Hand-over from my visit to the maker of a cordless high-flow vacuum lifter. They sell from a catalogue to paving crews and stone shops, and want a 400 mm vacuum suction lifting plate that docks under the lifter and spreads its suction over large slabs. They expect 3,000 plates a year.

**What it must do**
- Lift 110 kg (1,080 N) at 0.2 bar of vacuum.
- Pass the blower's full 1,500 L/min, and keep the air's way open when the working seal is crushed flat.
- Let one person in gloves dock and release the lifter without tools. A knock must not free it.
- Let the working seal be changed on site without tools.
- Offer places to hook a hoist sling, together good for the full 1,080 N straight up, without leaking.
- Keep everything hard on the underside off a flat slab at full vacuum; polished stone marks easily.

**Limits**
- At most 460 mm square, to sit inside a 500 mm slab with finger room.
- At most 2 kg, since it is carried with the lifter.
- 0 to 60 °C, rain and stone dust.

**What it must fit**
- The lifter: an oval 300 x 184 mm in plan. Its flat sealing face takes an oval band 287 x 173 mm outside and 18 mm wide (arcs of R360, R55 and R100). A rim about 2.5 mm thick runs round the base and can be held down from above.
- The working seal, sold apart: 400 mm square, with foam bars 23 mm wide that stand 23 mm below the plate. Its flat frame is 2 mm thick with its gasket, with R6 corners. The foam is notched at the middle of each side, so the frame can be held there by its inner edge.

**Our side**
We are plastics moulders. Steel moulds are fine at this volume, special assembly machines are not: each plate goes together by hand at a bench.

# The design

**Where the load goes**

The slab hangs on the vacuum, the vacuum pulls on the plate, and the plate hangs on the lifter. Inside the seal's bars the vacuum acts on 354 x 354 mm: 354² x 0.02 MPa = 2.5 kN, or 2.3 times the 1,080 N. Counted to the seal's outside it is 3.2 kN, which I take as the most that can press the plate onto the slab.

The joint to the lifter is weaker. The oval's inside is 251 x 137 mm, about 29,400 mm² with its arcs, so suction there holds only 29,400 x 0.02 = 590 N. That is little more than half the load, so the lifter needs a mechanical hold that carries all of it. I count nothing for suction, which at 0.2 bar more than offsets the upward push of the squeezed oval seal.

**The plate itself**

A 4 mm aluminium plate of 416 mm square weighs 416² x 4 x 2.7 g/cm³ = 1.87 kg before anything is fixed to it, and still lacks a channel for the seal. At 3,000 a year a steel mould is justified, so the body is one moulding in PA6-GF30. The glass keeps it stiffer than plain nylon at 60 °C. The deck is 3.8 mm thick, with 2.6 mm ribs standing 5.5 mm below it at a 21 mm pitch.

The seal sets the size. Its channel is 402 mm outside and 352 mm inside at the floor, 1 mm of play a side for the scatter of shrinkage. A cored double rim brings the outside to 416 mm.

Air rises through a grille of three by five cells at the ribs' pitch, so each rib hides under a 6 mm bar. Ten square openings and eight triangles give about 2,700 mm². At 1,500 L/min the air moves at 0.025 / 0.0027 = 9 m/s, whose dynamic pressure of about 50 Pa is nothing against 20 kPa. The middle cell stays solid and takes the mould's sprue.

**Holding the lifter down**

A soft closed-cell EPDM sponge, 20 mm high, seals the oval. Latched, it is squeezed to 10.7 mm, which takes up dust and unevenness.

Four screw-down claws would carry the load easily. But closing 9.3 mm of foam with a 1 mm thread takes more than nine turns on each claw. Toggle clamps squeeze faster, but each has an arm that must be swung clear before the lifter can come down. So I use four spring-loaded pins that shoot over the rim. The user leans on the lifter and presses a button at each corner.

Each latch is turned 15°, which sets the pin nearly square to the oval's edge there. The pin's underside is 13.2 mm over the deck: 10.7 of foam plus 2.5 of rim. Its stroke is 9 mm.

Each pin takes 1,080 / 4 = 270 N near its tip. If it bears at the inner end of its bore, the lever is 14.7 mm. A 6 mm pin then sees 270 x 14.7 / 21.2 mm³ = 187 MPa, and with a notch factor of 2 at the collar's shoulder 374 MPa. The pin can roll between lifts, so I count the bending as reversed. C45 then bears roughly 315 MPa over many loads, quenched and tempered 42CrMo4 about 475, so the pin is turned from 42CrMo4 and zinc plated.

A 7.5 mm collar does the catching. With the pin drawn back, the button's web rises 0.75 mm in front of the collar. A press of about 1 mm lets it pass, and the pin snaps forward. With the pin shot, the web sits in a groove behind the collar. With a 30° ramp there, a pull on the ring would cam the web down, but so would a snag of under 10 N. So the collar is square at the back too, and the ring draws a pin only after its button is pressed. Once the pin has moved a millimetre, the button can be let go. A snag of 40 N bends the web below the pin with 20 x 3.5 = 70 N·mm. Over 2.1 mm³ that is 33 MPa, where acetal yields at about 60, or about 40 when it is 60 °C warm. A knock on the button can only send a pin home. Under load, friction holds it too: even if it bears at the bore's outer end, the rim, front wall and bush press on it with 270 + 359 + 89 N, so at a coefficient of 0.15 it takes some 100 N to draw.

Drawn back, the pin's tail only stands 9 mm further out, which is easily overlooked. So three grooves round the tail, 0.15 mm deep, carry red lacquer. All three show behind the housing when the pin is caught, and the last goes into the bush 0.3 mm before the pin is home. Their ends slope, so that they don't catch on the bush.

The pin's spring gives 3.3 N shot and about 8 N caught. The button's spring gives 3.4 to 5.1 N.

The housing is PA6-GF30, moulded with a side core at each end of the pin's bore. Everything enters from behind or below: button, pin, spring, then an acetal bush pressed in behind the spring. A forked plate snaps over the bush's neck. The latch then holds together in the hand, which suits a bench without fixtures.

Four M4 screws hold each housing. If it pries about its back edge and only the front pair works, each front screw takes 270 x 53.7 / 35.4 / 2 = 205 N. They run in heat-set brass inserts, in blind holes that don't pierce the deck.

**Hooks for a sling**

Four bought M5 eye nuts stand beside the latches, each with a screw from below. Plastic creeps under a tight screw, so washer, steel sleeve and nut clamp metal to metal, and a rubber washer round the sleeve seals the hole outside it. At 270 N the screw sees 270 / 14.2 = 19 MPa, and the 18 mm washer presses on the deck with 2 MPa. Uneven sling legs can leave the load to a diagonal pair, at 38 and 4 MPa.

**The underside**

Screws would hold the seal's frame, but need a tool. Instead an acetal slide at the middle of each side closes 2.5 mm under the frame. Its 45° ramp starts behind the channel's wall, so pushing the seal in drives it back. The thumb moves it 5 mm against 3.3 to 7.5 N.

Something soft must stop the plate on the slab and keep air moving. Five pads would share 3.2 kN at 640 N each, 2.5 MPa on their studs, with long spans of deck between them. Twenty-one pads average 152 N, or 0.6 MPa. They are EPDM of 70 Shore A, compression moulded, with ribbed plugs that press into the rib cells. Their studs stand 4 mm below the skirt, which leaves 9 mm under the ribs for air.

**Putting it together**

Inserts and eye sleeves go into the body first, then the button springs into their rings on the deck. The four finished latches are screwed down, and the pull rings wound on. The eyes follow. Underneath, each slide is laid in with its spring slack; the cover goes over the thumb piece, draws it back and drops onto two pegs. Then come the cover screws, the pads, and last the oval foam, bonded into its seat. For service, a latch comes off with four screws, and pads pull out. There are no cables; blower, battery and gauge belong to the lifter.

**Check against the brief**

- 110 kg at 0.2 bar: not yet met. The suction has margin, and the pins bear the load if all four share it. Two pins alone would see twice the stress, beyond what they bear over many lifts, so all four must be shot. One missed pin already leaves the load on a diagonal pair, and two left open on one side would let the lifter peel off. An open pin shows red at its tail; whether that is seen under stone dust has to be tried. Before release the latches must be made strong enough for two to carry the load. At 540 N a 6 mm pin comes to 2 x 374 = 748 MPa against 475. At 7 mm it would be 471, with nothing to spare, so a pin of about 7.5 mm has to be worked out, with its spring, bush and housing, and with front screws and inserts for 410 N each. The model doesn't have these latches yet. The inserts' pull-out and the deck's bending are not yet proven.
- 1,500 L/min and an open path: met, with 2,700 mm² of grille and the pads' stand-off. Even if pads and deck gave up half of the 9 mm under the ribs, 312 x 4.5 = 1,400 mm² would stay open round the grille. The air would pass there at 18 m/s, or about 190 Pa of the 20 kPa.
- Docking without tools: to be tested. I estimate 350 N to squeeze the foam, half that if one pair of pins is shot first. The lifter must also be held down to draw the pins, each with its button pressed. Drawn back, the noses stand 1.8 mm out of the housings, about level with the lifter's edge; their 0.8 mm chamfer may have to guide it past.
- Safe against knocks: met for the buttons, to be tested for the rings. A shot pin locks, and the web bears a snag of 40 N. A harder one on an unloaded lifter could still force a pin back, so no plate should be sold until snagged rings have been tried. If one frees a pin, the button needs a thicker web, the pin a wider groove and the housing a wider slot for the web. Whether one gloved hand can press the button and pull the ring has to be tried too.
- Seal change without tools: to be tested, also in gloves.
- Sling points: to be tested, also with a diagonal pair carrying all. The stress in the screws and the pressure under the washers are low; the eye nuts, the deck's bending and the seal round and through the sleeves are not yet proven.
- Hard parts off a flat slab: to be tested. Unloaded, the skirt is 4 mm clear and the lock screws 4.2 mm. At full vacuum I estimate 2.4 and 3.4 mm. On a slab with 3 mm of relief a high spot could touch the skirt; that would take taller pads. With a firm seal the middle pad may take 440 N.
- Fit to the lifter: open. By the sizes given, its edge clears the housings by about 1.5 mm and the pins reach 9 mm over its rim. How wide that rim is free on top must be asked of the maker.
- 460 mm square: met, 416 mm.
- 2 kg: met at a reckoned 1.75 kg, to be weighed.
- 0 to 60 °C, rain and dust: to be tested. Nylon softens when warm and wet, and the stand-off depends on its stiffness.

design.py (build123d, millimetres) builds the pieces and their assembly, and ends with product, the parts list, where each made piece names the folder of its shop programs. Its other words: bodies: what moves as one, the first standing still; joins: how the copies of a body hold; joints: a tree, each at 0 in the pose drawn; after: joints that move first; holds_by: the pair that keeps a setting, or hand, or load; stops: copies that meet at the end of a range; springs: their two ends; order: each copy with the way it comes from, and how far; show: about six seconds of the product at work; slack: loose by nature, but captive; part_of: the larger machine; in_place: wound, tied or threaded where it sits; carries: the load of its use; yearly: how many are made in a year; spec: the ratings, loads, sizes and flows of such a product; turn: leaves its place by turning; tools: tool points with their payload. Part 1 of 2:

FILE: design.py
"""Vacuum suction lifting plate, 400 mm: the docking plate of a cordless high-flow lifter."""

import math

from build123d import *


PAYLOAD, RATED, VACUUM = 110, 1080, 0.2  # kg, N and bar
DRAFT = 1  # moulded walls
GUIDE_DRAFT = 0.6  # moulded faces that guide or seat
PLAY = 0.2  # a side, between moulded pieces
LEAD_IN = 0.4
GATE_ROOM = 0.7  # free before a gate, whose vestige stands 0.5 at most

# Body: rim and deck
SIZE, HEIGHT, CORNER_R = 416, 17.3, 13
SKIRT_TOP, SKIRT_DRAFT, SHOULDER_DRAFT = 11.5, 5, 35
DECK_TOP = 14.3
DECK_WALL = 3.8
DECK_UNDER = DECK_TOP - DECK_WALL
BEAD_SIZE, BEAD_WIDTH, BEAD_DRAFT = 405, 2.4, 5
BEAD_R, BEAD_ROOT_R, LEDGE_R, SHOULDER_R = 0.8, 2, 1, 2

# Body: honeycomb
FIELD, FIELD_R, FIELD_BORDER = 320, 10, 1.5
PANEL_FROM, PANEL_WIDTH, PANEL_R = 122, 120, 2  # the two smooth label panels
COMB_PITCH, COMB_RIB, COMB_HEIGHT, COMB_SHIFT = 12, 1.4, 0.7, 2.5
COMB_TOP = DECK_TOP + COMB_HEIGHT

OVAL_LENGTH, OVAL_WIDTH = 287, 173
OVAL_SIDE_R, OVAL_CORNER_R, OVAL_END_R = 360, 55, 100
FOAM_WIDTH, FOAM_HEIGHT = 18, 20
FOAM_KPA = 10  # at most, at a quarter's squeeze (ASTM D1056 grade 2A0); the latched lifter squeezes it to about half
SEAT_WALL, SEAT_PLAY, SEAT_R = 1.6, 0.1, 0.5
LANDING = 7.5  # smooth band under the lifter's rim

# Body: grille
PITCH = 21  # of the grille and of the ribs under it
GRILLE_COLUMNS, GRILLE_ROWS, GRILLE_BAR, GRILLE_R = 3, 5, 6, 1.2
GATE_RING_D, GATE_RING_WIDTH, GATE_RING_HEIGHT = 19, 0.8, 0.4

# The working seal that the underside takes, sold apart: 400 x 400, four foam bars on a flat frame with corners of R6.
# The frame's thickness includes its gasket, and the foam is notched for the four tongues
SEAL_SIZE, SEAL_BAR, SEAL_FRAME = 400, 23, 2
SEAL_PLAY = 1  # a side, at the channel's floor, for the scatter of shrinkage

# Body: underside
RIB_EDGE = 5  # height of the ribs' free edges
RIB, RIB_COUNT = 2.6, 16
CHANNEL_OUT, CHANNEL_IN = SEAL_SIZE + 2 * SEAL_PLAY, SEAL_SIZE - 2 * (SEAL_BAR + SEAL_PLAY)
CHANNEL_WALL, WALL_EDGE, GUSSET = 2.5, 2, 2.6  # the channel's inner wall reaches below the ribs' edges, backed by gussets
RIB_FIELD = CHANNEL_IN - 2 * CHANNEL_WALL
RIM_SLOT_IN, RIM_SLOT_OUT = 406, 410.5
LEAST_POCKET = 1.4  # narrower pockets between ribs and bosses are left full

# Latch: x runs outward along the pin from the housing's front foot, z up from its base
LATCH_X, LATCH_Y, LATCH_ANGLE = 82, 91.3, 15
HOUSING_LENGTH, HOUSING_WIDTH, HOUSING_FOOT = 44, 42, 3.6
HOUSING_APEX, RIDGE_R, FOOT_R, FRONT_EDGE_R, BACK_EDGE_R = 24.6, 6.5, 3.5, 1.2, 3
FRONT_LEAN, BACK_LEAN, BACK_R = 1, 30, 46
HOUSING_WALL, FRONT_WALL = 2.4, 3
AXIS_Z = 15.5
TURRET_LENGTH, TURRET_WIDTH, TURRET_TOP, TURRET_DRAFT = 22.2, 15, 23.5, 7
TURRET_R, TURRET_ROOT_R = 1, 0.8
RECESS_D, RECESS_X, RECESS_R = 13, 34.6, 1.2
LIP_X, LIP_FLARE, LIP_R = 39, 30, 4  # the recess's flared lip, over which the pull ring rides
SCREW_X, SCREW_PITCH_X, SCREW_PITCH_Y = 18.6, 20, 30
SCREW_WELL_D = 8.4
SCREW_FLOOR, SCREW_HOLE_D, SCREW_BOSS_D = 3, 4.5, 12
CHAMBER_FRONT, CHAMBER_BACK, CHAMBER_WIDTH, CHAMBER_ROOF_R = 5, 36.2, 9.9, 4.65
BARREL_WIDTH, BARREL_ROOF_R = 8.4, 3.95  # the chamber's narrower part, round the pin's collar and spring
BACK_BORE_D = 9  # passes the pin's collar and spring, and seats the guide bush

# Latch pin: z runs from the nose to the tail. Drawn back, its collar stands behind the button's web until the button is pressed.
# Shot, the web lies in the groove and locks the pin by the collar's square back; the ring draws it only once the button is pressed.
PIN_LENGTH, NOSE_D, TAIL_D = 50.5, 6, 5
NOSE_LENGTH, COLLAR_D, COLLAR_LENGTH, GROOVE, FLANGE, SHANK_LENGTH = 15.5, 7.5, 6.6, 2.8, 1, 5.7
CATCH_DEPTH = (COLLAR_D - NOSE_D) / 2  # the collar's step, square at both ends
NOSE_CHAMFER, PIN_CHAMFER = 0.8, 0.3
MARKS, MARK_WIDTH, MARK_DEPTH, MARK_SLOPE = (36.8, 39.8, 42.8), 2, 0.15, 0.4  # red rings round the tail, all hidden only when the pin is shot
PIN_HOLE_D, PIN_HOLE_Z, PIN_SINK_D = 3.2, 47.5, 4.2  # countersunk, so that the ring can tilt in it and clear the housing at any roll of the pin
PIN_PLAY = 0.2  # on the diameter
STROKE = 9
CATCH_X = CHAMBER_FRONT + STROKE  # the collar's front face when the pin is caught
FLANGE_X = CATCH_X + COLLAR_LENGTH + GROOVE + FLANGE  # and the face that its spring bears on

# The tail's guide: a bush is pressed in behind the spring, and a forked plate snaps over its neck and keys it
BUSH_LENGTH, BUSH_GRIP, BUSH_FLANGE_D, BUSH_FLANGE, BUSH_NECK_D, BUSH_NECK = 4, 0.08, 8.8, 1.1, 6.8, 1.6
SPRING_SEAT = RECESS_X - BUSH_LENGTH
GUIDE_X, GUIDE_THICK, GUIDE_WIDTH, GUIDE_TOP, GUIDE_CHAMFER = SPRING_SEAT + BUSH_FLANGE, BUSH_NECK - PLAY, 11.4, 18, 1.6
GUIDE_FOOT, GUIDE_SLIT, GUIDE_BARB, GUIDE_TIP = 3, 5, 0.5, 0.85
GUIDE_POCKET_D = 4  # in the deck, under the gate on the guide plate's foot
OVERTRAVEL = SPRING_SEAT - FLANGE_X - SHANK_LENGTH

# Release button: z = 0 on the pin's axis
BUTTON_X, BUTTON_LENGTH, BUTTON_WIDTH, BUTTON_TOP, BUTTON_R = 13, 16, 9, 11.5, 1.2
BUTTON_SKIRT, BUTTON_WALL, BUTTON_ROOF = 5, 1.6, 2.2
WEB_THICK, WEB_WIDTH, WEB_BOTTOM = 2, 11.2, -6.5
WEB_TAPER = 3  # the web is widest on the pin's axis, where its gate lies, and narrows toward the cap
WEB_SHOULDER = WEB_WIDTH - 2 * BUTTON_SKIRT * math.tan(math.radians(WEB_TAPER))
WEB_BOSS_D = 16  # the housing's wall round the web's slot
WEB_X = CATCH_X - WEB_THICK / 2
BUTTON_RELEASE, BUTTON_TRAVEL = CATCH_DEPTH + PIN_PLAY, 2.5
STEM_WIDTH = 2.8

# Pull ring: a split key ring
RING_D, RING_WIRE, RING_TURNS, RING_GAP = 25, 1.3, 1.9, 0.05
RING_HANGS = 36.5  # degrees below level, resting on the deck
RING_RIDES, RING_TILTS = 22, 12  # as the pin shoots, the recess's lip lifts a hanging ring to this, and tilts a rolled one so far in its hole
FOLDED_ROLL, FOLDED_SWING = -50, -132

# Latch screws, ISO metric M4, in heat-set inserts
M4, M4_LENGTH, M4_HEAD_D, M4_HEAD = 4, 10, 8, 3.1
INSERT_KNURL_D, INSERT_CORE_D, INSERT_LENGTH, INSERT_BAND, INSERT_BAND_PITCH = 6.3, 5.5, 8, 2.4, 3.6
INSERT_GRIP = 0.5  # the moulded hole is so much under the knurls' crests, and its melt fills them
INSERT_HOLE_D, INSERT_HOLE, INSERT_BOSS_D, INSERT_BOSS_END = INSERT_KNURL_D - INSERT_GRIP, 9, 11.6, 3.6
PILOT_PLAY, PILOT_HEIGHT, PILOT_BORE, PILOT_X = 0.3, 2, 5.2, 25  # rings that locate the housing and seat the button spring

# Lifting eye: an eye nut, ISO metric M5. Screw, washer, sleeve and nut clamp metal to metal.
EYE_X, EYE_Y, EYE_TOP, EYE_PAD_D, EYE_SEAT_D = 112, 60, 44, 20, 16.5
EYE_D, EYE_BAR, EYE_FOOT_D, EYE_COLLAR_D, EYE_COLLAR, EYE_EDGE_R, EYE_BLEND_R = 26, 5, 14.2, 13.2, 9, 0.6, 1
EYE_HEIGHT = EYE_TOP - DECK_TOP
M5, M5_LENGTH, M5_HEAD_D, M5_HEAD = 5, 14, 8.5, 5
SLEEVE_D, SLEEVE_BORE, SLEEVE_LENGTH, SLEEVE_HOLE_D = 8, 5.3, 5, 7.9
WASHER_D, WASHER_BORE, WASHER_THICK = 18, 5.5, 2  # ISO 7094
WASHER_SEAT = DECK_TOP - SLEEVE_LENGTH
GASKET_D, GASKET_THICK, GASKET_SEAT_D, GASKET_SEAT = 11, 1, 12.4, 0.8  # round the sleeve
EYE_WELL_D, EYE_BOSS_D = 18.8, 23.4

# Working seal lock: x runs outward from the plate's centre, z = 0 at the ribs' edges
LOCK_TRAVEL, LOCK_REACH = 5, 3.5
SLIDER_BACK, SLIDER_WALL, CORE_R = 151, 1.8, 0.8
SLIDER_FRONT = RIB_FIELD / 2
SLIDER_WIDTH = PITCH - RIB - 2 * PLAY
SLIDER_HEIGHT = DECK_UNDER - RIB_EDGE - PLAY
TONGUE_WIDTH, TONGUE_LAND, TONGUE_HEEL, TONGUE_PLAY = 16, 0.5, 0.8, 0.3  # the tongue closes 2.5 under the working seal's frame
TONGUE_TOP = DECK_UNDER - SEAL_FRAME - TONGUE_PLAY - RIB_EDGE
TONGUE_RAMP = LOCK_REACH + TONGUE_PLAY  # rise and run of the 45 degree lead-in, which starts behind the channel's wall
TONGUE_BOTTOM = TONGUE_TOP - TONGUE_LAND - TONGUE_RAMP
TONGUE_TIP = CHANNEL_IN / 2 + LOCK_REACH - SLIDER_BACK
THUMB_LENGTH, THUMB_WIDTH, THUMB_HEIGHT, THUMB_R = 13, 15, 4.5, 1.5
THUMB_DISH_R, THUMB_DISH = 9, 1.2
SPIGOT_D, SPIGOT_LENGTH = 3.8, 7
LOCK_SEAT = 6.5 * PITCH + RIB / 2  # the rib whose post backs the spring's whole end coil
SADDLE_X, TUNNEL_R, TUNNEL_WALL = 141.5, 2.8, 1.8
COVER_THICK, EAR, EAR_R, WAIST_WIDTH = 2.4, 5, 4.5, 27
LOCK_SCREWS = [(164.5, -19.5), (164.5, 19.5), (129.5, 0)]
PEG_D, PEG_HEIGHT, COVER_LIFT = 2.2, 2, 3
LOCK_PEGS = [(152, -PITCH / 2), (152, PITCH / 2)]
ST, ST_LENGTH, ST_HEAD_D, ST_HEAD = 2.9, 9.5, 5.5, 2.4
ST_PILOT_D, ST_PILOT, ST_BOSS_D, ST_HOLE_D = 2.3, 7.7, 6.4, 3.2

# Studded pad, 70 Shore A: z = 0 at the ribs' edges
STAND_OFF = 4  # of the studs below the skirt, which keeps the lock screws off the load at full vacuum
PAD_SIZE, PAD_R, PAD_FLOOR = 23, 3, 5
STUD, STUD_HEIGHT, STUD_DRAFT, STUD_PITCH, STUD_COUNT = 4.3, 1.2, 8, 5.4, 4
PAD_THICK = RIB_EDGE + STAND_OFF - STUD_HEIGHT
PLUG_HEIGHT, PLUG_WALL, PLUG_GRIP, PLUG_R = DECK_UNDER - RIB_EDGE, 4, 0.15, 2  # the plug stands on the deck
CRUSH_R, CRUSH_GRIP, CRUSH_LEAD, CRUSH_PITCH, CRUSH_COUNT = 1.5, 0.6, 1.4, 5, 3  # ribs on each side of the plug
VENT_D = 1.5
PAD_QUARTER = [(2, 4), (4, 2), (2, 7), (7, 2), (7, 6)]  # rib cells: round the grille, beside the locks and in the corner

# Springs: wire, outside diameter, active coils, free and fitted length
PIN_SPRING = dict(wire=0.55, outer=7.4, active_coils=5.5, free_length=21.5, fitted_length=SPRING_SEAT - FLANGE_X)
BUTTON_SPRING = dict(wire=0.45, outer=4.5, active_coils=8, free_length=14, fitted_length=AXIS_Z + WEB_BOTTOM)
LOCK_SPRING = dict(wire=0.5, outer=5, active_coils=7, free_length=17, fitted_length=SLIDER_BACK - LOCK_SEAT)
LOCK_PRELOAD = LOCK_SPRING["free_length"] - LOCK_SPRING["fitted_length"]

# Places
CORNERS = [(1, -1), (1, 1), (-1, 1), (-1, -1)]
HEADINGS = [sy * (90 - sx * (90 - LATCH_ANGLE)) for sx, sy in CORNERS]
LATCH_PLAN = [Pos(sx * LATCH_X, sy * LATCH_Y) * Rot(0, 0, turn) for (sx, sy), turn in zip(CORNERS, HEADINGS)]
EYE_PLAN = [Pos(sx * EYE_X, sy * EYE_Y) * Rot(0, 0, turn) for (sx, sy), turn in zip(CORNERS, HEADINGS)]
LOCK_PLAN = [Rot(0, 0, 90 * k) for k in range(4)]
PAD_CELLS = [(0, 0), *[(sx * i, sy * j) for i, j in PAD_QUARTER for sx, sy in CORNERS]]
LATCH_SCREWS = [(SCREW_X + i * SCREW_PITCH_X / 2, j * SCREW_PITCH_Y / 2) for i in (-1, 1) for j in (-1, 1)]
INSERT_PLAN = [latch * Pos(x, y) for latch in LATCH_PLAN for x, y in LATCH_SCREWS]
LOCK_SCREW_PLAN = [lock * Pos(x, y) for lock in LOCK_PLAN for x, y in LOCK_SCREWS]
ON_BASE = (Align.CENTER, Align.CENTER, Align.MIN)
HANGING = (Align.CENTER, Align.CENTER, Align.MAX)
FROM_X = (Align.MIN, Align.CENTER)
ALONG_X, FLIPPED = Rot(0, 90, 0), Rot(180, 0, 0)


def tan(degrees):
    return math.tan(math.radians(degrees))


def level(z):
    return Plane.XY.offset(z)


def edges_at(builder, z):
    return builder.edges().filter_by_position(Axis.Z, z - 0.01, z + 0.01).filter_by(Plane.XY)


def drafted(sketch, wide_z, narrow_z, angle):
    """A sketch at the height wide_z, extruded up or down to narrow_z with its draft."""
    with BuildPart() as prism:
        extrude(sketch, abs(narrow_z - wide_z), taper=angle)
    return Pos(0, 0, wide_z) * (prism.part if narrow_z > wide_z else prism.part.mirror(Plane.XY))


def oblong(length, width, radius=0, x=0):
    with BuildSketch() as outline:
        with Locations((x, 0)):
            Rectangle(length, width)
        if radius:
            fillet(outline.vertices(), radius)
    return outline.sketch


def rim_square(size):
    """A square whose corners are concentric with the body's."""
    return oblong(size, size, CORNER_R - (SIZE - size) / 2)


def oval_arcs(grow):
    """Centre, radius, start angle and sweep of the oval's eight arcs, offset from the foam's outside."""
    side, end = Vector(OVAL_WIDTH / 2 - OVAL_SIDE_R, 0), Vector(0, OVAL_LENGTH / 2 - OVAL_END_R)
    a, b, c = OVAL_SIDE_R - OVAL_CORNER_R, OVAL_END_R - OVAL_CORNER_R, (end - side).length
    first = math.degrees(math.atan2(end.Y, -side.X) + math.acos((a * a + c * c - b * b) / (2 * a * c)))
    corner = side + Vector(a, 0).rotate(Axis.Z, first)
    second = math.degrees(math.atan2(corner.Y - end.Y, corner.X))
    half = [(side, OVAL_SIDE_R, -first, 2 * first), (corner, OVAL_CORNER_R, first, second - first),
            (end, OVAL_END_R, second, 180 - 2 * second), (Vector(-corner.X, corner.Y), OVAL_CORNER_R, 180 - second, second - first)]
    return [(centre.rotate(Axis.Z, turn), r + grow, start + turn, span) for turn in (0, 180) for centre, r, start, span in half]


def oval(grow):
    with BuildSketch() as outline:
        with BuildLine():
            for arc in oval_arcs(grow):
                CenterArc(*arc)
        make_face()
    return outline.sketch


def latch_footprint(grow):
    with BuildSketch() as footprint:
        with Locations((-grow, 0)):
            Rectangle(2 * HOUSING_LENGTH, HOUSING_WIDTH + 2 * grow, align=FROM_X)
        with Locations((HOUSING_LENGTH - BACK_R, 0)):
            Circle(BACK_R + grow, mode=Mode.INTERSECT)
    return footprint.sketch


def comb_field(inset):
    """The honeycomb's field, without the label panels and the band round the oval."""
    with BuildSketch() as field:
        RectangleRounded(FIELD - 2 * inset, FIELD - 2 * inset, FIELD_R - inset)
        with PolarLocations(PANEL_FROM - inset + FIELD / 4, 2):
            RectangleRounded(FIELD / 2, PANEL_WIDTH + 2 * inset, PANEL_R + inset, mode=Mode.SUBTRACT)
        fillet([corner for corner in field.vertices() if abs(corner.X) > FIELD / 2 - FIELD_R and abs(corner.Y) < PANEL_WIDTH], PANEL_R - inset)
        add(oval(LANDING + inset), mode=Mode.SUBTRACT)
    return field.sketch


def roomy(sketch, least):
    """Those pockets of a sketch that are wide enough for the mould's steel."""
    return Sketch([face for face in sketch.faces() if 4 * face.area / sum(edge.length for edge in face.edges()) > least])


def comb_cells():
    """The honeycomb's cells; the field stays solid under the latches and the eyes."""
    column = COMB_PITCH * math.cos(math.radians(30))
    count = math.ceil(FIELD / 2 / column)
    centres = [(i * column, COMB_SHIFT + (j + i % 2 / 2) * COMB_PITCH) for i in range(-count, count + 1) for j in range(-count, count)]
    with BuildSketch() as solid:
        Rectangle(SIZE, SIZE)
        add(comb_field(FIELD_BORDER), mode=Mode.SUBTRACT)
        with Locations(*LATCH_PLAN):
            add(latch_footprint(1))
        with Locations(*EYE_PLAN):
            Circle(EYE_PAD_D / 2)
    with BuildSketch(level(DECK_TOP)) as cells:
        with Locations(*centres):
            RegularPolygon((COMB_PITCH - COMB_RIB) / 2, 6, major_radius=False)
        add(solid.sketch, mode=Mode.SUBTRACT)
    return roomy(cells.sketch, COMB_RIB)


def grille():
    with BuildSketch() as openings:
        with GridLocations(PITCH, PITCH, GRILLE_COLUMNS, GRILLE_ROWS):
            Rectangle(PITCH - GRILLE_BAR, PITCH - GRILLE_BAR)
        Rectangle(PITCH, PITCH, mode=Mode.SUBTRACT)
        for turn in (45, -45):
            Rectangle(3 * PITCH * math.sqrt(2), GRILLE_BAR, rotation=turn, mode=Mode.SUBTRACT)
        fillet(openings.vertices(), GRILLE_R)
    return openings.sketch


def cell_middle(v):
    return PITCH * round(v / PITCH)


def rib_cells():
    """The pockets between the ribs, the diagonals and the bosses."""
    span = RIB_FIELD
    with BuildSketch(level(RIB_EDGE)) as cells:
        Rectangle(span, span)
        with GridLocations(PITCH, 0, RIB_COUNT, 1):
            Rectangle(RIB, span, mode=Mode.SUBTRACT)
        with GridLocations(0, PITCH, 1, RIB_COUNT):
            Rectangle(span, RIB, mode=Mode.SUBTRACT)
        with PolarLocations(PITCH / math.sqrt(2), 4, 45):
            Rectangle(span, RIB, align=FROM_X, mode=Mode.SUBTRACT)
        with Locations(*LOCK_PLAN):
            with Locations((LOCK_SEAT, 0)):
                Rectangle(CHANNEL_IN / 2 + 1 - LOCK_SEAT, PITCH - RIB, align=FROM_X)
            with Locations((SADDLE_X, 0)):
                Rectangle(RIB, PITCH, mode=Mode.SUBTRACT)
            with Locations(*[(cell_middle(x), y) for x, y in LOCK_SCREWS]):
                Rectangle(PITCH, RIB, mode=Mode.SUBTRACT)
        with Locations(*LOCK_SCREW_PLAN):
            Circle(ST_BOSS_D / 2, mode=Mode.SUBTRACT)
        with Locations(*INSERT_PLAN):
            Circle(INSERT_BOSS_D / 2, mode=Mode.SUBTRACT)
        for x, y, _ in (at.position for at in INSERT_PLAN):
            if max(abs(x - cell_middle(x)), abs(y - cell_middle(y))) < (PITCH - RIB - INSERT_BOSS_D) / 2:  # a boss that touches no rib is tied in
                with Locations((cell_middle(x), y), Pos(x, cell_middle(y)) * Rot(0, 0, 90)):
                    Rectangle(PITCH, RIB, mode=Mode.SUBTRACT)
        with Locations(*EYE_PLAN):
            Circle(EYE_BOSS_D / 2, mode=Mode.SUBTRACT)
    return roomy(cells.sketch, LEAST_POCKET)


def seat_wall(outside):
    with BuildPart() as wall:
        add(drafted(oval(outside), DECK_TOP, HEIGHT, DRAFT))
        add(drafted(oval(outside - SEAT_WALL + SEAT_PLAY), HEIGHT, DECK_TOP, DRAFT), mode=Mode.SUBTRACT)
        fillet(edges_at(wall, HEIGHT), SEAT_R)
    return wall.part


def gusset():
    """Backs the channel's inner wall at the end of a rib."""
    with BuildPart() as wedge:
        with BuildSketch(Plane.XZ):
            Polygon((-GUSSET, 0), (0, -GUSSET), (CHANNEL_WALL / 2, -GUSSET), (CHANNEL_WALL / 2, 0), align=None)
        extrude(amount=RIB / 2, both=True)
    return wedge.part


def make_body():
    with BuildPart() as body:
        # Skirt, shoulder and edge bead
        extrude(rim_square(SIZE), SKIRT_TOP, taper=SKIRT_DRAFT)
        extrude(body.faces().sort_by(Axis.Z)[-1], DECK_TOP - SKIRT_TOP, taper=SHOULDER_DRAFT)
        fillet(edges_at(body, SKIRT_TOP) + edges_at(body, DECK_TOP), SHOULDER_R)
        add(drafted(rim_square(BEAD_SIZE), DECK_TOP, HEIGHT, BEAD_DRAFT))
        fillet(body.faces().filter_by(Plane.XY).sort_by(Axis.Z)[1].inner_wires()[0].edges(), LEDGE_R)
        add(drafted(rim_square(BEAD_SIZE - 2 * BEAD_WIDTH), HEIGHT, DECK_TOP, BEAD_DRAFT), mode=Mode.SUBTRACT)
        fillet(edges_at(body, HEIGHT), BEAD_R)
        fillet(body.faces().filter_by_position(Axis.Z, DECK_TOP - 0.01, DECK_TOP + 0.01).sort_by(SortBy.AREA)[-1].edges(), BEAD_ROOT_R)

        # The two walls of the oval seat
        for outside in (SEAT_PLAY + SEAT_WALL, -FOAM_WIDTH - SEAT_PLAY):
            add(seat_wall(outside))

        # Channel for the working seal with its inner wall, and the slots that core out the rim
        extrude(rim_square(CHANNEL_OUT + 2 * DECK_UNDER * tan(DRAFT)), DECK_UNDER, taper=DRAFT, mode=Mode.SUBTRACT)
        chamfer(body.faces().sort_by(Axis.Z)[0].inner_wires()[0].edges(), LEAD_IN)
        add(drafted(oblong(CHANNEL_IN, CHANNEL_IN), DECK_UNDER, WALL_EDGE, DRAFT))
        mouth = RIB_FIELD + 2 * (RIB_EDGE - WALL_EDGE) * tan(DRAFT)
        add(drafted(oblong(mouth, mouth), WALL_EDGE, RIB_EDGE, DRAFT), mode=Mode.SUBTRACT)
        rib_ends = [(RIB_FIELD / 2, side * (k + 0.5) * PITCH) for k in range(1, RIB_COUNT // 2) for side in (-1, 1)]
        with Locations(Pos(0, 0, RIB_EDGE)), Locations(*LOCK_PLAN), Locations(*rib_ends):
            add(gusset())
        with BuildSketch():
            add(rim_square(RIM_SLOT_OUT))
            add(rim_square(RIM_SLOT_IN), mode=Mode.SUBTRACT)
            with GridLocations(PITCH, 0, RIB_COUNT + 2, 1):
                Rectangle(RIB, SIZE, mode=Mode.SUBTRACT)
            with GridLocations(0, PITCH, 1, RIB_COUNT + 2):
                Rectangle(SIZE, RIB, mode=Mode.SUBTRACT)
        extrude(amount=DECK_UNDER, taper=DRAFT, mode=Mode.SUBTRACT)

        # Grille, with a ring round the gate
        add(drafted(grille(), DECK_TOP, DECK_UNDER, DRAFT), mode=Mode.SUBTRACT)
        with BuildSketch(level(DECK_TOP)):
            Circle(GATE_RING_D / 2)
            Circle(GATE_RING_D / 2 - GATE_RING_WIDTH, mode=Mode.SUBTRACT)
        extrude(amount=GATE_RING_HEIGHT)

        # The raised field of the honeycomb
        with BuildSketch(level(DECK_TOP)):
            add(comb_field(0))
            with Locations(*LATCH_PLAN):
                add(latch_footprint(0.5))
        extrude(amount=COMB_HEIGHT)

        # Latch seats: locating rings, a pocket under the guide plate's gate, bosses and blind holes for the inserts
        for x, width in ((WEB_X, CHAMBER_WIDTH), (PILOT_X, BARREL_WIDTH)):
            with Locations(Pos(0, 0, COMB_TOP)), Locations(*LATCH_PLAN), Locations((x, 0)):
                Cone((width - PILOT_PLAY) / 2, (width - PILOT_PLAY) / 2 - PLAY, PILOT_HEIGHT, align=ON_BASE)
                Cylinder(PILOT_BORE / 2, PILOT_HEIGHT, align=ON_BASE, mode=Mode.SUBTRACT)
        with Locations(Pos(0, 0, COMB_TOP)), Locations(*LATCH_PLAN), Locations((GUIDE_X + GUIDE_THICK / 2, 0)):
            Cylinder(GUIDE_POCKET_D / 2, GATE_ROOM, align=HANGING, mode=Mode.SUBTRACT)
        with Locations(Pos(0, 0, RIB_EDGE)), Locations(*INSERT_PLAN):
            Cone(INSERT_BOSS_D / 2 - 2 * PLAY, INSERT_BOSS_D / 2 - PLAY, RIB_EDGE - INSERT_BOSS_END, align=HANGING)
        with Locations(Pos(0, 0, COMB_TOP)), Locations(*INSERT_PLAN):
            CounterSinkHole(INSERT_HOLE_D / 2, INSERT_HOLE_D / 2 + LEAD_IN, INSERT_HOLE, 90)

        # Sunk seats for the eyes
        with Locations(Pos(0, 0, DECK_TOP)), Locations(*EYE_PLAN):
            Cylinder(EYE_SEAT_D / 2, COMB_HEIGHT, align=ON_BASE, mode=Mode.SUBTRACT)

        # Under them: wells for the washers, seats for the sealing washers and holes for the sleeves
        with Locations(Pos(0, 0, WASHER_SEAT)), Locations(*EYE_PLAN):
            Cone(EYE_WELL_D / 2 + (WASHER_SEAT - RIB_EDGE) * tan(DRAFT), EYE_WELL_D / 2, WASHER_SEAT - RIB_EDGE, align=HANGING, mode=Mode.SUBTRACT)
            Cylinder(GASKET_SEAT_D / 2, GASKET_SEAT, align=ON_BASE, mode=Mode.SUBTRACT)
            with Locations(Pos(0, 0, GASKET_SEAT) * FLIPPED):
                CounterSinkHole(SLEEVE_HOLE_D / 2, SLEEVE_HOLE_D / 2 + LEAD_IN, SLEEVE_LENGTH, 90)

        # Lock seats: notch for the slider, post and saddle for the spring, pegs and pilot holes for the cover
        with Locations(Pos(0, 0, RIB_EDGE)), Locations(*LOCK_PLAN):
            with Locations((CHANNEL_IN / 2, 0)):
                Box(3 * CHANNEL_WALL, PITCH - RIB, RIB_EDGE - WALL_EDGE, align=HANGING, mode=Mode.SUBTRACT)
            with Locations((LOCK_SEAT - RIB / 2, 0)):
                Cylinder(LOCK_SPRING["outer"] / 2, RIB, rotation=(0, 90, 0))
            with Locations((SADDLE_X, 0)):
                Cylinder(TUNNEL_R, 2 * RIB, rotation=(0, 90, 0), mode=Mode.SUBTRACT)
            with Locations(*LOCK_PEGS):
                Cone(PEG_D / 2 - PLAY, PEG_D / 2, PEG_HEIGHT, align=HANGING)
        with Locations(Pos(0, 0, RIB_EDGE)), Locations(*LOCK_SCREW_PLAN), Locations(FLIPPED):
            CounterSinkHole(ST_PILOT_D / 2, ST_PILOT_D / 2 + LEAD_IN, ST_PILOT, 90)

        # Ribs below, honeycomb above
        extrude(rib_cells(), DECK_UNDER - RIB_EDGE, taper=DRAFT, mode=Mode.SUBTRACT)
        extrude(comb_cells(), 2 * COMB_HEIGHT, mode=Mode.SUBTRACT)
    return body.part


def make_oval_seal():
    with BuildPart() as seal:
        with BuildSketch():
            add(oval(0))
            add(oval(-FOAM_WIDTH), mode=Mode.SUBTRACT)
        extrude(amount=FOAM_HEIGHT)
    return seal.part


def gable(wall):
    """The housing's outer shape, or with a wall the room inside it."""
    half, back = HOUSING_WIDTH / 2 - wall, BACK_R - wall
    foot, lean = HOUSING_FOOT - wall * tan(22.5), HOUSING_FOOT * tan(2 * DRAFT)
    with BuildPart() as shape:
        with BuildSketch(Plane.YZ) as section:
            Polygon((-half, 0), (half, 0), (half - lean, foot), (0, HOUSING_APEX - wall * math.sqrt(2)), (lean - half, foot), align=None)
            fillet(section.vertices().sort_by(Axis.Y)[-1], RIDGE_R - wall)
            if not wall:
                fillet(section.vertices().group_by(Axis.Y)[1], FOOT_R)
        extrude(amount=HOUSING_LENGTH + 1)
        centre = HOUSING_LENGTH - BACK_R
        with BuildSketch(Plane.XZ) as slope:
            with Locations((centre, 0)):
                Polygon((0, 0), (back, 0), (back - lean, foot), (back - lean - HOUSING_APEX * tan(BACK_LEAN), foot + HOUSING_APEX), (0, foot + HOUSING_APEX), align=None)
            if not wall:
                fillet(slope.vertices().group_by(Axis.Y)[1], FOOT_R)
        revolve(axis=Axis((centre, 0, 0), (0, 0, 1)), mode=Mode.INTERSECT)
        front = Plane((FRONT_WALL, 0, 0), z_dir=(1, 0, -tan(DRAFT))) if wall else Plane((0, 0, 0), z_dir=(1, 0, -tan(FRONT_LEAN)))
        split(bisect_by=front)
    return shape.part


def housing_hollow():
    """What is cored out of the housing, round the pin's chamber and the screw bosses."""
    with BuildPart() as hollow:
        add(gable(HOUSING_WALL))
        with BuildSketch(mode=Mode.PRIVATE) as walls:
            Rectangle(CHAMBER_BACK, CHAMBER_WIDTH + 2 * HOUSING_WALL, align=FROM_X)
            with Locations((WEB_X, 0)):
                Circle(WEB_BOSS_D / 2)
            with Locations(*LATCH_SCREWS):
                Circle(SCREW_BOSS_D / 2)
        add(drafted(walls.sketch, HOUSING_APEX, 0, GUIDE_DRAFT), mode=Mode.SUBTRACT)
        with BuildSketch(Plane.YZ.offset(RECESS_X - HOUSING_WALL)):
            with Locations((0, AXIS_Z)):
                Circle(RECESS_D / 2 + HOUSING_WALL)
        extrude(amount=HOUSING_LENGTH, mode=Mode.SUBTRACT)
    return hollow.part


def vault(front, back, width, roof_r):
    """A drafted room with a round roof over the pin's axis, where it runs from front to back."""
    with BuildPart() as room:
        extrude(oblong(back - front + 2 * AXIS_Z * tan(GUIDE_DRAFT), width, x=(front + back) / 2), AXIS_Z + roof_r, taper=GUIDE_DRAFT)
        fillet(room.edges().filter_by(Axis.X).group_by(Axis.Z)[-1], roof_r)
    return room.part


def housing_recess():
    """The bore for the guide bush and the recess round the pin's tail, along x."""
    bore, radius, lip = BACK_BORE_D / 2, RECESS_D / 2, RECESS_D / 2 + (LIP_X - RECESS_X) * tan(DRAFT)
    with BuildPart() as recess:
        with BuildSketch() as profile:
            Polygon((GUIDE_X, 0), (HOUSING_LENGTH, 0), (HOUSING_LENGTH, lip + (HOUSING_LENGTH - LIP_X) * tan(LIP_FLARE)), (LIP_X, lip), (RECESS_X, radius),
                    (RECESS_X, bore + LEAD_IN), (RECESS_X - LEAD_IN, bore), (GUIDE_X, bore), align=None)
            fillet(profile.vertices().sort_by_distance((RECESS_X, radius))[0], RECESS_R)
            fillet(profile.vertices().sort_by_distance((LIP_X, lip))[0], LIP_R)
        revolve(axis=Axis.X)
    return Pos(0, 0, AXIS_Z) * recess.part


def housing_chamber():
    """The pin's chamber, open below, with a shoulder for the guide bush and slots for the button's web and the guide plate."""
    lean = AXIS_Z * tan(GUIDE_DRAFT)
    with BuildPart() as chamber:
        add(vault(CHAMBER_FRONT, GUIDE_X, BARREL_WIDTH, BARREL_ROOF_R))
        add(vault(SPRING_SEAT - PLAY / 2, GUIDE_X + GUIDE_THICK, CHAMBER_WIDTH, CHAMBER_ROOF_R))
        with BuildSketch():
            with Locations((BUTTON_X, 0)):
                SlotOverall(BUTTON_LENGTH + CHAMBER_WIDTH - BUTTON_WIDTH, CHAMBER_WIDTH)
        extrude(amount=TURRET_TOP, taper=GUIDE_DRAFT)
        with BuildSketch():
            with Locations((WEB_X, 0)):
                Rectangle(WEB_THICK + 2 * (PLAY + lean), WEB_WIDTH + 2 * (PLAY + lean))
        extrude(amount=AXIS_Z + BUTTON_SKIRT + 2 * PLAY, taper=GUIDE_DRAFT)

        # The web is guided above the pin's axis; below it the slot is deeper, and clears the gate whichever way round the button goes in
        with BuildSketch():
            with Locations((WEB_X, 0)):
                Rectangle(WEB_THICK + 2 * (PLAY + lean), WEB_WIDTH + 2 * (GATE_ROOM + lean))
        extrude(amount=AXIS_Z + GATE_ROOM, taper=GUIDE_DRAFT)
    with BuildPart() as slot:
        with BuildSketch():
            with Locations((GUIDE_X + GUIDE_THICK / 2 - PLAY / 2 - GUIDE_TOP * tan(GUIDE_DRAFT) + lean, 0)):
                Rectangle(GUIDE_THICK + PLAY + 2 * GUIDE_TOP * tan(GUIDE_DRAFT), GUIDE_WIDTH + PLAY + 2 * lean)
        extrude(amount=GUIDE_TOP + PLAY, taper=GUIDE_DRAFT)
        chamfer(slot.edges().filter_by(Axis.X).group_by(Axis.Z)[-1], GUIDE_CHAMFER)
    return [chamber.part, slot.part]


def make_latch_housing():
    with BuildPart() as housing:
        add(gable(0))
        front = housing.faces().sort_by(Axis.X)[0]
        back = [face for face in housing.faces() if face.geom_type in (GeomType.CONE, GeomType.TORUS)]
        flanks = [face for face in housing.faces() if face != front and face not in back and face.center().Z > 0.01]
        fillet([edge for face in back for edge in face.edges() if any(edge in flank.edges() for flank in flanks)], BACK_EDGE_R)
        fillet(housing.faces().sort_by(Axis.X)[0].edges().filter_by_position(Axis.Z, 0.01, HOUSING_APEX), FRONT_EDGE_R)

        # Turret round the button
        with BuildSketch(level(AXIS_Z)):
            with Locations((BUTTON_X, 0)):
                SlotOverall(TURRET_LENGTH, TURRET_WIDTH)
        extrude(amount=TURRET_TOP - AXIS_Z, taper=TURRET_DRAFT)
        fillet(housing.edges(Select.NEW), TURRET_ROOT_R)
        fillet(edges_at(housing, TURRET_TOP), TURRET_R)

        add(housing_hollow(), mode=Mode.SUBTRACT)
        add(housing_chamber(), mode=Mode.SUBTRACT)

        # Screw wells
        with Locations((0, 0, SCREW_FLOOR)), Locations(*LATCH_SCREWS):
            Cone(SCREW_WELL_D / 2, SCREW_WELL_D / 2 + AXIS_Z * tan(GUIDE_DRAFT), AXIS_Z, align=ON_BASE, mode=Mode.SUBTRACT)
        with Locations(*LATCH_SCREWS):
            Cylinder(SCREW_HOLE_D / 2, SCREW_FLOOR, align=ON_BASE, mode=Mode.SUBTRACT)

        # Bore for the pin's nose; opening and recess for its tail
        with BuildSketch(Plane.YZ):
            with Locations((0, AXIS_Z)):
                Circle((NOSE_D + PIN_PLAY) / 2)
        extrude(amount=CHAMBER_FRONT + 1, mode=Mode.SUBTRACT)
        add(housing_recess(), mode=Mode.SUBTRACT)
    return housing.part


def make_guide_bush():
    """Seats the pin's spring, carries its tail and closes the housing; x runs from the spring's seat."""
    bore, neck, rim = (TAIL_D + PIN_PLAY) / 2, BUSH_NECK_D / 2, (BACK_BORE_D + BUSH_GRIP) / 2
    with BuildPart() as bush:
        with BuildSketch():
            Polygon((0, bore), (BUSH_LENGTH, bore), (BUSH_LENGTH, rim), (BUSH_FLANGE + BUSH_NECK, rim), (BUSH_FLANGE + BUSH_NECK, neck),
                    (BUSH_FLANGE, neck), (BUSH_FLANGE, BUSH_FLANGE_D / 2), (0, BUSH_FLANGE_D / 2), align=None)
        revolve(axis=Axis.X)
    return bush.part


def make_guide_plate():
    """Snaps over the guide bush's neck and keys it in the housing; it lies flat here, with y up."""
    seat, throat = (BUSH_NECK_D + PLAY / 2) / 2, BUSH_NECK_D / 2 - GUIDE_BARB
    barb = AXIS_Z + math.sqrt(seat ** 2 - throat ** 2)
    with BuildPart() as plate:
        with BuildSketch():
            half = [(GUIDE_WIDTH / 2, 0), (GUIDE_WIDTH / 2, GUIDE_FOOT), (GUIDE_WIDTH / 2 - GUIDE_BARB, GUIDE_TOP - GUIDE_CHAMFER),
                    (seat + GUIDE_TIP, GUIDE_TOP), (seat, GUIDE_TOP), (throat, barb)]
            Polygon(*half, *[(-x, y) for x, y in reversed(half)], align=None)
            with Locations((0, AXIS_Z)):
                Circle(seat, mode=Mode.SUBTRACT)
            with Locations((0, (GUIDE_FOOT + AXIS_Z + seat) / 2)):
                SlotOverall(AXIS_Z + seat - GUIDE_FOOT, GUIDE_SLIT, rotation=90, mode=Mode.SUBTRACT)
        extrude(amount=GUIDE_THICK)
        chamfer(edges_at(plate, GUIDE_THICK).group_by(Axis.Y)[-1], LEAD_IN)
    return plate.part


def pin_profile():
    """Radius and z of the pin's outline, from the nose to the tail, without its grooves."""
    nose, collar, tail = NOSE_D / 2, COLLAR_D / 2, TAIL_D / 2
    back = NOSE_LENGTH + COLLAR_LENGTH + GROOVE + FLANGE
    return [(nose - NOSE_CHAMFER, 0), (nose, NOSE_CHAMFER), (nose, NOSE_LENGTH), (collar, NOSE_LENGTH), (collar, back), (nose, back),
            (nose, back + SHANK_LENGTH), (tail, back + SHANK_LENGTH), (tail, PIN_LENGTH - PIN_CHAMFER), (tail - PIN_CHAMFER, PIN_LENGTH)]


def make_latch_pin():
    with BuildPart() as pin:
        with BuildSketch(Plane.XZ):
            Polygon((0, PIN_LENGTH), (0, 0), *pin_profile(), align=None)
            with Locations((NOSE_D / 2, NOSE_LENGTH + COLLAR_LENGTH)):
                Rectangle(COLLAR_D, GROOVE, align=(Align.MIN, Align.MIN), mode=Mode.SUBTRACT)
            with Locations(*[(TAIL_D / 2, z) for z in MARKS]):
                Polygon((-MARK_DEPTH, MARK_SLOPE), (MARK_DEPTH, -MARK_SLOPE), (MARK_DEPTH, MARK_WIDTH + MARK_SLOPE), (-MARK_DEPTH, MARK_WIDTH - MARK_SLOPE),
                        align=None, mode=Mode.SUBTRACT)
        revolve(axis=Axis.Z)
        with Locations(*[Pos(0, 0, PIN_HOLE_Z) * Rot(turn, 0, 0) * Pos(0, 0, TAIL_D / 2) for turn in (90, -90)]):
            CounterSinkHole(PIN_HOLE_D / 2, PIN_SINK_D / 2, TAIL_D / 2, 90)
    return pin.part


def pin_window():
    """Its lower edge bears on the pin and stops the collar's square ends; a press lets the collar pass.
    That edge is one arc, wider than the collar, so a button that is let go early doesn't wedge the pin."""
    grow = 2 * BUTTON_LENGTH * tan(GUIDE_DRAFT)
    wide, spare = COLLAR_D + 2 * PIN_PLAY + grow, BUTTON_TRAVEL - BUTTON_RELEASE
    with BuildSketch() as window:
        with Locations((0, BUTTON_RELEASE + spare / 2)):
            SlotOverall(wide + spare, wide, rotation=90)
    return Plane.YZ.location * drafted(window.sketch, BUTTON_LENGTH, -BUTTON_LENGTH, GUIDE_DRAFT)


def make_release_button():
    """The origin lies on the pin's axis, in the middle of the web."""
    spread = 2 * BUTTON_SKIRT * tan(GUIDE_DRAFT)
    root = WEB_THICK + spread
    with BuildPart() as button:
        with BuildSketch(level(BUTTON_SKIRT)):
            with Locations((BUTTON_X - WEB_X, 0)):
                SlotOverall(BUTTON_LENGTH, BUTTON_WIDTH)
        extrude(amount=BUTTON_TOP - BUTTON_SKIRT, taper=GUIDE_DRAFT)
        fillet(edges_at(button, BUTTON_TOP), BUTTON_R)
        with BuildSketch(level(BUTTON_SKIRT)):
            with Locations((BUTTON_X - WEB_X, 0)):
                SlotOverall(BUTTON_LENGTH - 2 * BUTTON_WALL, BUTTON_WIDTH - 2 * BUTTON_WALL)
            Rectangle(root, WEB_WIDTH, mode=Mode.SUBTRACT)
        extrude(amount=BUTTON_TOP - BUTTON_ROOF - BUTTON_SKIRT, taper=GUIDE_DRAFT, mode=Mode.SUBTRACT)

        # Web, and the stem that guides the spring and stops on the deck
        add(drafted(oblong(root, WEB_WIDTH + spread), BUTTON_SKIRT, WEB_BOTTOM, GUIDE_DRAFT))
        with BuildSketch(Plane.YZ):
            Polygon((WEB_WIDTH / 2, 0), (WEB_WIDTH, BUTTON_SKIRT), (WEB_SHOULDER / 2, BUTTON_SKIRT), align=None)
            mirror(about=Plane.YZ)
        extrude(amount=root, both=True, mode=Mode.SUBTRACT)
        add(drafted(oblong(WEB_THICK - PLAY, STEM_WIDTH), WEB_BOTTOM, BUTTON_TRAVEL - AXIS_Z, GUIDE_DRAFT))
        add(pin_window(), mode=Mode.SUBTRACT)
    return button.part


def make_lock_slider():
    """The origin lies in the middle of the back face, on the spring's axis."""
    length, heel = SLIDER_FRONT - SLIDER_BACK, TONGUE_TIP - TONGUE_RAMP - TONGUE_HEEL
    with BuildPart() as slider:
        with BuildSketch():
            Rectangle(length, SLIDER_WIDTH, align=FROM_X)
        extrude(amount=SLIDER_HEIGHT, taper=GUIDE_DRAFT)
        with BuildSketch(Plane.XZ):
            Polygon((length - 1, 0), (heel, 0), (heel, TONGUE_BOTTOM), (TONGUE_TIP - TONGUE_RAMP, TONGUE_BOTTOM), (TONGUE_TIP, TONGUE_TOP - TONGUE_LAND),
                    (TONGUE_TIP, TONGUE_TOP), (length - 1, TONGUE_TOP), align=None)
        extrude(amount=TONGUE_WIDTH / 2, both=True)
        add(drafted(oblong(THUMB_LENGTH, THUMB_WIDTH, THUMB_R, THUMB_LENGTH / 2), 0, -THUMB_HEIGHT, GUIDE_DRAFT))
        with Locations((THUMB_LENGTH / 2, 0, THUMB_DISH - THUMB_HEIGHT - THUMB_DISH_R)):
            Cylinder(THUMB_DISH_R, SLIDER_WIDTH, rotation=(90, 0, 0), mode=Mode.SUBTRACT)
        with BuildSketch(Plane.YZ.offset(SLIDER_WALL / 2)):
            Circle(SPIGOT_D / 2)
        extrude(amount=-SPIGOT_LENGTH - SLIDER_WALL / 2)
        chamfer(slider.edges().filter_by(GeomType.CIRCLE).sort_by(Axis.X)[0], LEAD_IN)

        # Cored out from the hidden side
        walls = 2 * SLIDER_WALL
        add(drafted(oblong(length - walls, SLIDER_WIDTH - walls, CORE_R, length / 2), SLIDER_HEIGHT, SLIDER_WALL, DRAFT), mode=Mode.SUBTRACT)
        add(drafted(oblong(THUMB_LENGTH - walls - 2 * PLAY, THUMB_WIDTH - walls, CORE_R, THUMB_LENGTH / 2), SLIDER_WALL, SLIDER_WALL + THUMB_DISH - THUMB_HEIGHT, DRAFT), mode=Mode.SUBTRACT)
    return slider.part

def make_lock_cover():
    """The origin lies on the spring's axis, at its seat; the window's ends stop the slider."""
    screws = [(x - LOCK_SEAT, y) for x, y in LOCK_SCREWS]
    (ear_x, ear_y), (tail_x, _) = screws[1:]
    window, post, depth = SLIDER_BACK - LOCK_TRAVEL - LOCK_SEAT, RIB + PLAY, TUNNEL_R + TUNNEL_WALL + PLAY
    with BuildPart() as cover:
        with BuildSketch() as plan:
            half = [(ear_x + EAR, ear_y + EAR), (ear_x - EAR, ear_y + EAR), (ear_x - 2 * EAR, WAIST_WIDTH / 2), (window, WAIST_WIDTH / 2), (tail_x - EAR, EAR)]
            Polygon(*[(x, -y) for x, y in reversed(half)], *half, align=None)
            fillet(plan.vertices(), EAR_R)
        extrude(amount=-COVER_THICK)
        draft([face for face in cover.faces() if abs(face.normal_at().Z) < 0.1], Plane.XY.reverse(), 2 * DRAFT)
        with BuildSketch(Plane.YZ.offset(-post - TUNNEL_WALL)):
            Circle(TUNNEL_R + TUNNEL_WALL)
            split(bisect_by=Plane.XZ)
        extrude(amount=post + window + TUNNEL_WALL + 1)
        with BuildSketch(Plane.YZ.offset(-post)):
            Circle(TUNNEL_R)
        extrude(amount=post + window + 1, mode=Mode.SUBTRACT)
        opening = THUMB_LENGTH + LOCK_TRAVEL
        add(drafted(oblong(opening + 2 * depth * tan(GUIDE_DRAFT), THUMB_WIDTH + 3 * PLAY, THUMB_R, window + opening / 2), -depth, 0, GUIDE_DRAFT), mode=Mode.SUBTRACT)
        with Locations(*screws):
            Hole(ST_HOLE_D / 2)
        with Locations(*[(x - LOCK_SEAT, y) for x, y in LOCK_PEGS]):
            Hole((PEG_D + PLAY) / 2)
    return cover.part


def make_pad():
    """Stops the plate on the load and keeps the air's way open; its ribbed plug grips in a rib cell."""
    plug = PITCH - RIB + 2 * PLUG_GRIP
    with BuildPart() as pad:
        add(drafted(oblong(PAD_SIZE, PAD_SIZE, PAD_R), 0, -PAD_THICK, 2 * DRAFT))
        with GridLocations(STUD_PITCH, STUD_PITCH, STUD_COUNT, STUD_COUNT):
            add(drafted(oblong(STUD, STUD), -PAD_THICK, -PAD_THICK - STUD_HEIGHT, STUD_DRAFT))
        with BuildSketch():
            RectangleRounded(plug, plug, PLUG_R)
        extrude(amount=PLUG_HEIGHT, taper=DRAFT)
        chamfer(edges_at(pad, PLUG_HEIGHT), 2 * LEAD_IN)
        with PolarLocations((PITCH - RIB) / 2 + CRUSH_GRIP - CRUSH_R, 4), GridLocations(0, CRUSH_PITCH, 1, CRUSH_COUNT), Locations((0, 0, PLUG_HEIGHT - CRUSH_LEAD)):
            Cone(CRUSH_R + PLUG_HEIGHT * tan(DRAFT), CRUSH_R, PLUG_HEIGHT - CRUSH_LEAD, align=HANGING)
            Cone(CRUSH_R, CRUSH_R / 3, CRUSH_LEAD, align=ON_BASE)
        add(drafted(oblong(plug - 2 * PLUG_WALL, plug - 2 * PLUG_WALL, PLUG_R), PLUG_HEIGHT, PAD_FLOOR - PAD_THICK, 2 * DRAFT), mode=Mode.SUBTRACT)

        # Vent, so that air shut in the cell doesn't push the pad out under vacuum
        Hole(VENT_D / 2)
    return pad.part


def tube(outer, bore, length):
    with BuildPart() as ring:
        with BuildSketch():
            Circle(outer / 2)
            Circle(bore / 2, mode=Mode.SUBTRACT)
        extrude(amount=length)
    return ring.part


def coil(spring):
    return tube(spring["outer"], spring["outer"] - 2 * spring["wire"], spring["fitted_length"])


def make_pin_spring():
    return coil(PIN_SPRING)


def make_button_spring():
    return coil(BUTTON_SPRING)


def make_lock_spring():
    return coil(LOCK_SPRING)


def make_pull_ring():
    """The origin lies between the two turns, where they pass through the pin along y."""
    radius, lead = (RING_D - RING_WIRE) / 2, RING_WIRE + RING_GAP
    centre = radius - PIN_PLAY / 2
    with BuildPart() as ring:
        with BuildLine() as path:
            helix = Helix(lead, lead * RING_TURNS, radius, center=(centre, 0, -lead * RING_TURNS / 2), mode=Mode.PRIVATE)
            add(helix.rotate(Axis((centre, 0, 0), (0, 0, 1)), 180 * (2 - RING_TURNS)))
        with BuildSketch(Plane(path.line @ 0, z_dir=path.line % 0)):
            Circle(RING_WIRE / 2)
        sweep(path=path.line, is_frenet=True)
    return ring.part


def make_eye_nut():
    with BuildPart() as eye:
        Cone(EYE_FOOT_D / 2, EYE_COLLAR_D / 2, EYE_COLLAR, align=ON_BASE)
        fillet(eye.edges().filter_by(GeomType.CIRCLE), EYE_EDGE_R)
        with Locations((0, 0, EYE_HEIGHT - EYE_D / 2)):
            Torus((EYE_D - EYE_BAR) / 2, EYE_BAR / 2, rotation=(90, 0, 90))
        fillet(eye.edges().filter_by(GeomType.BSPLINE), EYE_BLEND_R)
        Cylinder(M5 / 2, EYE_HEIGHT - EYE_D / 2, align=ON_BASE, mode=Mode.SUBTRACT)
    return eye.part


def pan_screw(d, length, head_d, head, point):
    with BuildPart() as screw:
        Cylinder(head_d / 2, head, align=ON_BASE)
        fillet(edges_at(screw, head), 0.55 * head)
        Cylinder(d / 2, length, align=HANGING)
        chamfer(edges_at(screw, -length), point)
        with BuildSketch(level(head)):
            Rectangle(d, d / 4)
            Rectangle(d / 4, d)
        extrude(amount=-0.6 * head, mode=Mode.SUBTRACT)
    return screw.part


def make_latch_screw():
    return pan_screw(M4, M4_LENGTH, M4_HEAD_D, M4_HEAD, 0.45)


def make_lock_screw():
    return pan_screw(ST, ST_LENGTH, ST_HEAD_D, ST_HEAD, 1.1)


def make_eye_screw():
    with BuildPart() as screw:
        Cylinder(M5_HEAD_D / 2, M5_HEAD, align=ON_BASE)
        chamfer(edges_at(screw, M5_HEAD), 0.4)
        Cylinder(M5 / 2, M5_LENGTH, align=HANGING)
        chamfer(edges_at(screw, -M5_LENGTH), 0.6)
        with BuildSketch(level(M5_HEAD)):
            RegularPolygon(2, 6, major_radius=False)
        extrude(amount=-M5_HEAD / 2, mode=Mode.SUBTRACT)
    return screw.part


def make_insert():
    """Its two knurled bands, 0.5 over the hole at their crests, are drawn plain at the knurl's mean diameter."""
    with BuildPart() as insert:
        Cylinder(INSERT_CORE_D / 2, INSERT_LENGTH, align=HANGING)
        with Locations((0, 0, 0), (0, 0, -INSERT_BAND_PITCH)):
            Cylinder((INSERT_KNURL_D + INSERT_CORE_D) / 4, INSERT_BAND, align=HANGING)
        Hole(M4 / 2)
    return insert.part


def make_eye_sleeve():
    return tube(SLEEVE_D, SLEEVE_BORE, SLEEVE_LENGTH)


def make_eye_washer():
    return tube(WASHER_D, WASHER_BORE, WASHER_THICK)


def make_sealing_washer():
    return tube(GASKET_D, SLEEVE_D, GASKET_THICK)


PLATE = Pos(0, 0, STAND_OFF)
LATCHES = [PLATE * Pos(0, 0, COMB_TOP) * latch for latch in LATCH_PLAN]
EYES = [PLATE * eye for eye in EYE_PLAN]
LOCKS = [PLATE * Pos(0, 0, RIB_EDGE) * lock for lock in LOCK_PLAN]
ROLLS = [0, 0, 0, FOLDED_ROLL]
SWINGS = [RING_HANGS, RING_HANGS, RING_HANGS, FOLDED_SWING]
NOSES = [latch * Pos(CATCH_X - NOSE_LENGTH, 0, AXIS_Z) * Rot(roll, 0, 0) for latch, roll in zip(LATCHES, ROLLS)]

if __name__ == "__main__":
    housing, pin, button, guide, ring = make_latch_housing(), make_latch_pin(), make_release_button(), make_guide_plate(), make_pull_ring()
    pin_spring, bush, button_spring, lock_spring = make_pin_spring(), make_guide_bush(), make_button_spring(), make_lock_spring()
    insert, latch_screw, lock_screw = make_insert(), make_latch_screw(), make_lock_screw()
    eye, eye_screw, sleeve, washer, gasket = make_eye_nut(), make_eye_screw(), make_eye_sleeve(), make_eye_washer(), make_sealing_washer()
    slider, cover, pad = make_lock_slider(), make_lock_cover(), make_pad()
    assembly = Compound(children=[
        PLATE * make_body(),  # Body-1
        PLATE * Pos(0, 0, DECK_TOP) * make_oval_seal(),  # Oval seal-1
        *[latch * housing for latch in LATCHES],  # Latch housing
        *[nose * ALONG_X * pin for nose in NOSES],  # Latch pin
        *[nose * Pos(PIN_HOLE_Z, 0, 0) * Rot(0, swing, 0) * ring for nose, swing in zip(NOSES, SWINGS)],  # Pull ring
        *[latch * Pos(FLANGE_X, 0, AXIS_Z) * ALONG_X * pin_spring for latch in LATCHES],  # Pin spring
        *[latch * Pos(SPRING_SEAT, 0, AXIS_Z) * bush for latch in LATCHES],  # Guide bush
        *[latch * Pos(GUIDE_X, 0, 0) * Plane.YZ.location * guide for latch in LATCHES],  # Guide plate
        *[latch * Pos(WEB_X, 0, AXIS_Z) * button for latch in LATCHES],  # Release button
        *[latch * Pos(WEB_X, 0, 0) * button_spring for latch in LATCHES],  # Button spring
        *[PLATE * Pos(0, 0, COMB_TOP) * at * insert for at in INSERT_PLAN],  # Insert
        *[PLATE * Pos(0, 0, COMB_TOP + SCREW_FLOOR) * at * latch_screw for at in INSERT_PLAN],  # Latch screw
        *[at * Pos(0, 0, DECK_TOP) * eye for at in EYES],  # Eye nut
        *[at * Pos(0, 0, WASHER_SEAT) * sleeve for at in EYES],  # Eye sleeve
        *[at * Pos(0, 0, WASHER_SEAT) * gasket for at in EYES],  # Sealing washer
        *[at * Pos(0, 0, WASHER_SEAT - WASHER_THICK) * washer for at in EYES],  # Eye washer
        *[at * Pos(0, 0, WASHER_SEAT - WASHER_THICK) * FLIPPED * eye_screw for at in EYES],  # Eye screw
        *[lock * Pos(SLIDER_BACK, 0, 0) * slider for lock in LOCKS],  # Lock slider
        *[lock * Pos(LOCK_SEAT, 0, 0) * ALONG_X * lock_spring for lock in LOCKS],  # Lock spring
        *[lock * Pos(LOCK_SEAT, 0, 0) * cover for lock in LOCKS],  # Lock cover
        *[PLATE * Pos(0, 0, RIB_EDGE - COVER_THICK) * at * FLIPPED * lock_screw for at in LOCK_SCREW_PLAN],  # Lock screw
        *[PLATE * Pos(i * PITCH, j * PITCH, RIB_EDGE) * pad for i, j in PAD_CELLS],  # Pad
    ])

FOUR = range(1, 5)
UP, DOWN = [0, 0, 1], [0, 0, -1]


def point(place, x=0, y=0, z=0):
    return [round(v, 4) for v in (place * Pos(x, y, z)).position]


def way(place, x=0, y=0, z=0):
    return [round(v, 6) for v in (place * Pos(x, y, z)).position - place.position]


def copies(name, count):
    return [f"{name}-{n}" for n in range(1, count + 1)]


def latch_steps(n, latch):
    """A latch is built aside, one hand on the housing. The pin's nose passes the button at any height, until the collar meets the web;
    the bush squeezes the spring and stays by its press fit; the guide plate snaps over it from below."""
    outward = way(latch, x=1)
    return {"group": f"latch {n}", "steps": [
        {"put": [f"Latch housing-{n}"]},
        {"put": [f"Release button-{n}"], "from": DOWN, "travel": 30},
        {"put": [f"Latch pin-{n}"], "from": outward, "travel": PIN_LENGTH},
        {"put": [f"Pin spring-{n}"], "from": outward, "travel": 30},
        {"put": [f"Guide bush-{n}"], "from": outward, "travel": 30},
        {"put": [f"Guide plate-{n}"], "from": DOWN, "travel": 20}]}


def lock_steps(n, lock):
    """The slider is laid in through the wall's notch with its spring slack. The cover comes down over the thumb piece,
    draws it back against the spring, and drops onto its pegs."""
    slack = way(lock, x=LOCK_PRELOAD)
    return [{"group": f"lock {n}", "steps": [{"put": [f"Lock slider-{n}"]}, {"put": [f"Lock spring-{n}"], "from": way(lock, x=-1), "travel": 10}]},
            {"put": [f"@lock {n}"], "path": [slack, [0, 0, -15]]},
            {"put": [f"Lock cover-{n}"], "path": [[0, 0, -COVER_LIFT], slack, [0, 0, -15]]}]


def each(joint, value):
    return {joint.format(n): value for n in FOUR}


RINGS_LEVEL = {f"ring {n}.turn": -swing for n, swing in zip(FOUR, SWINGS)}
RINGS_SHOT = [*[{f"ring {n}.turn": RING_RIDES - RING_HANGS} for n in FOUR[:3]], {"ring 4.turn": -FOLDED_SWING, "ring 4.tilt": -RING_TILTS}]

# The plate is passive: the blower, battery, pressure sensor and switch belong to the lifter, so it has no drives, boards or cables.
product = {
    "name": "Vacuum suction lifting plate 400",
    "yearly": 3000,
    "part_of": "cordless high-flow vacuum lifter",
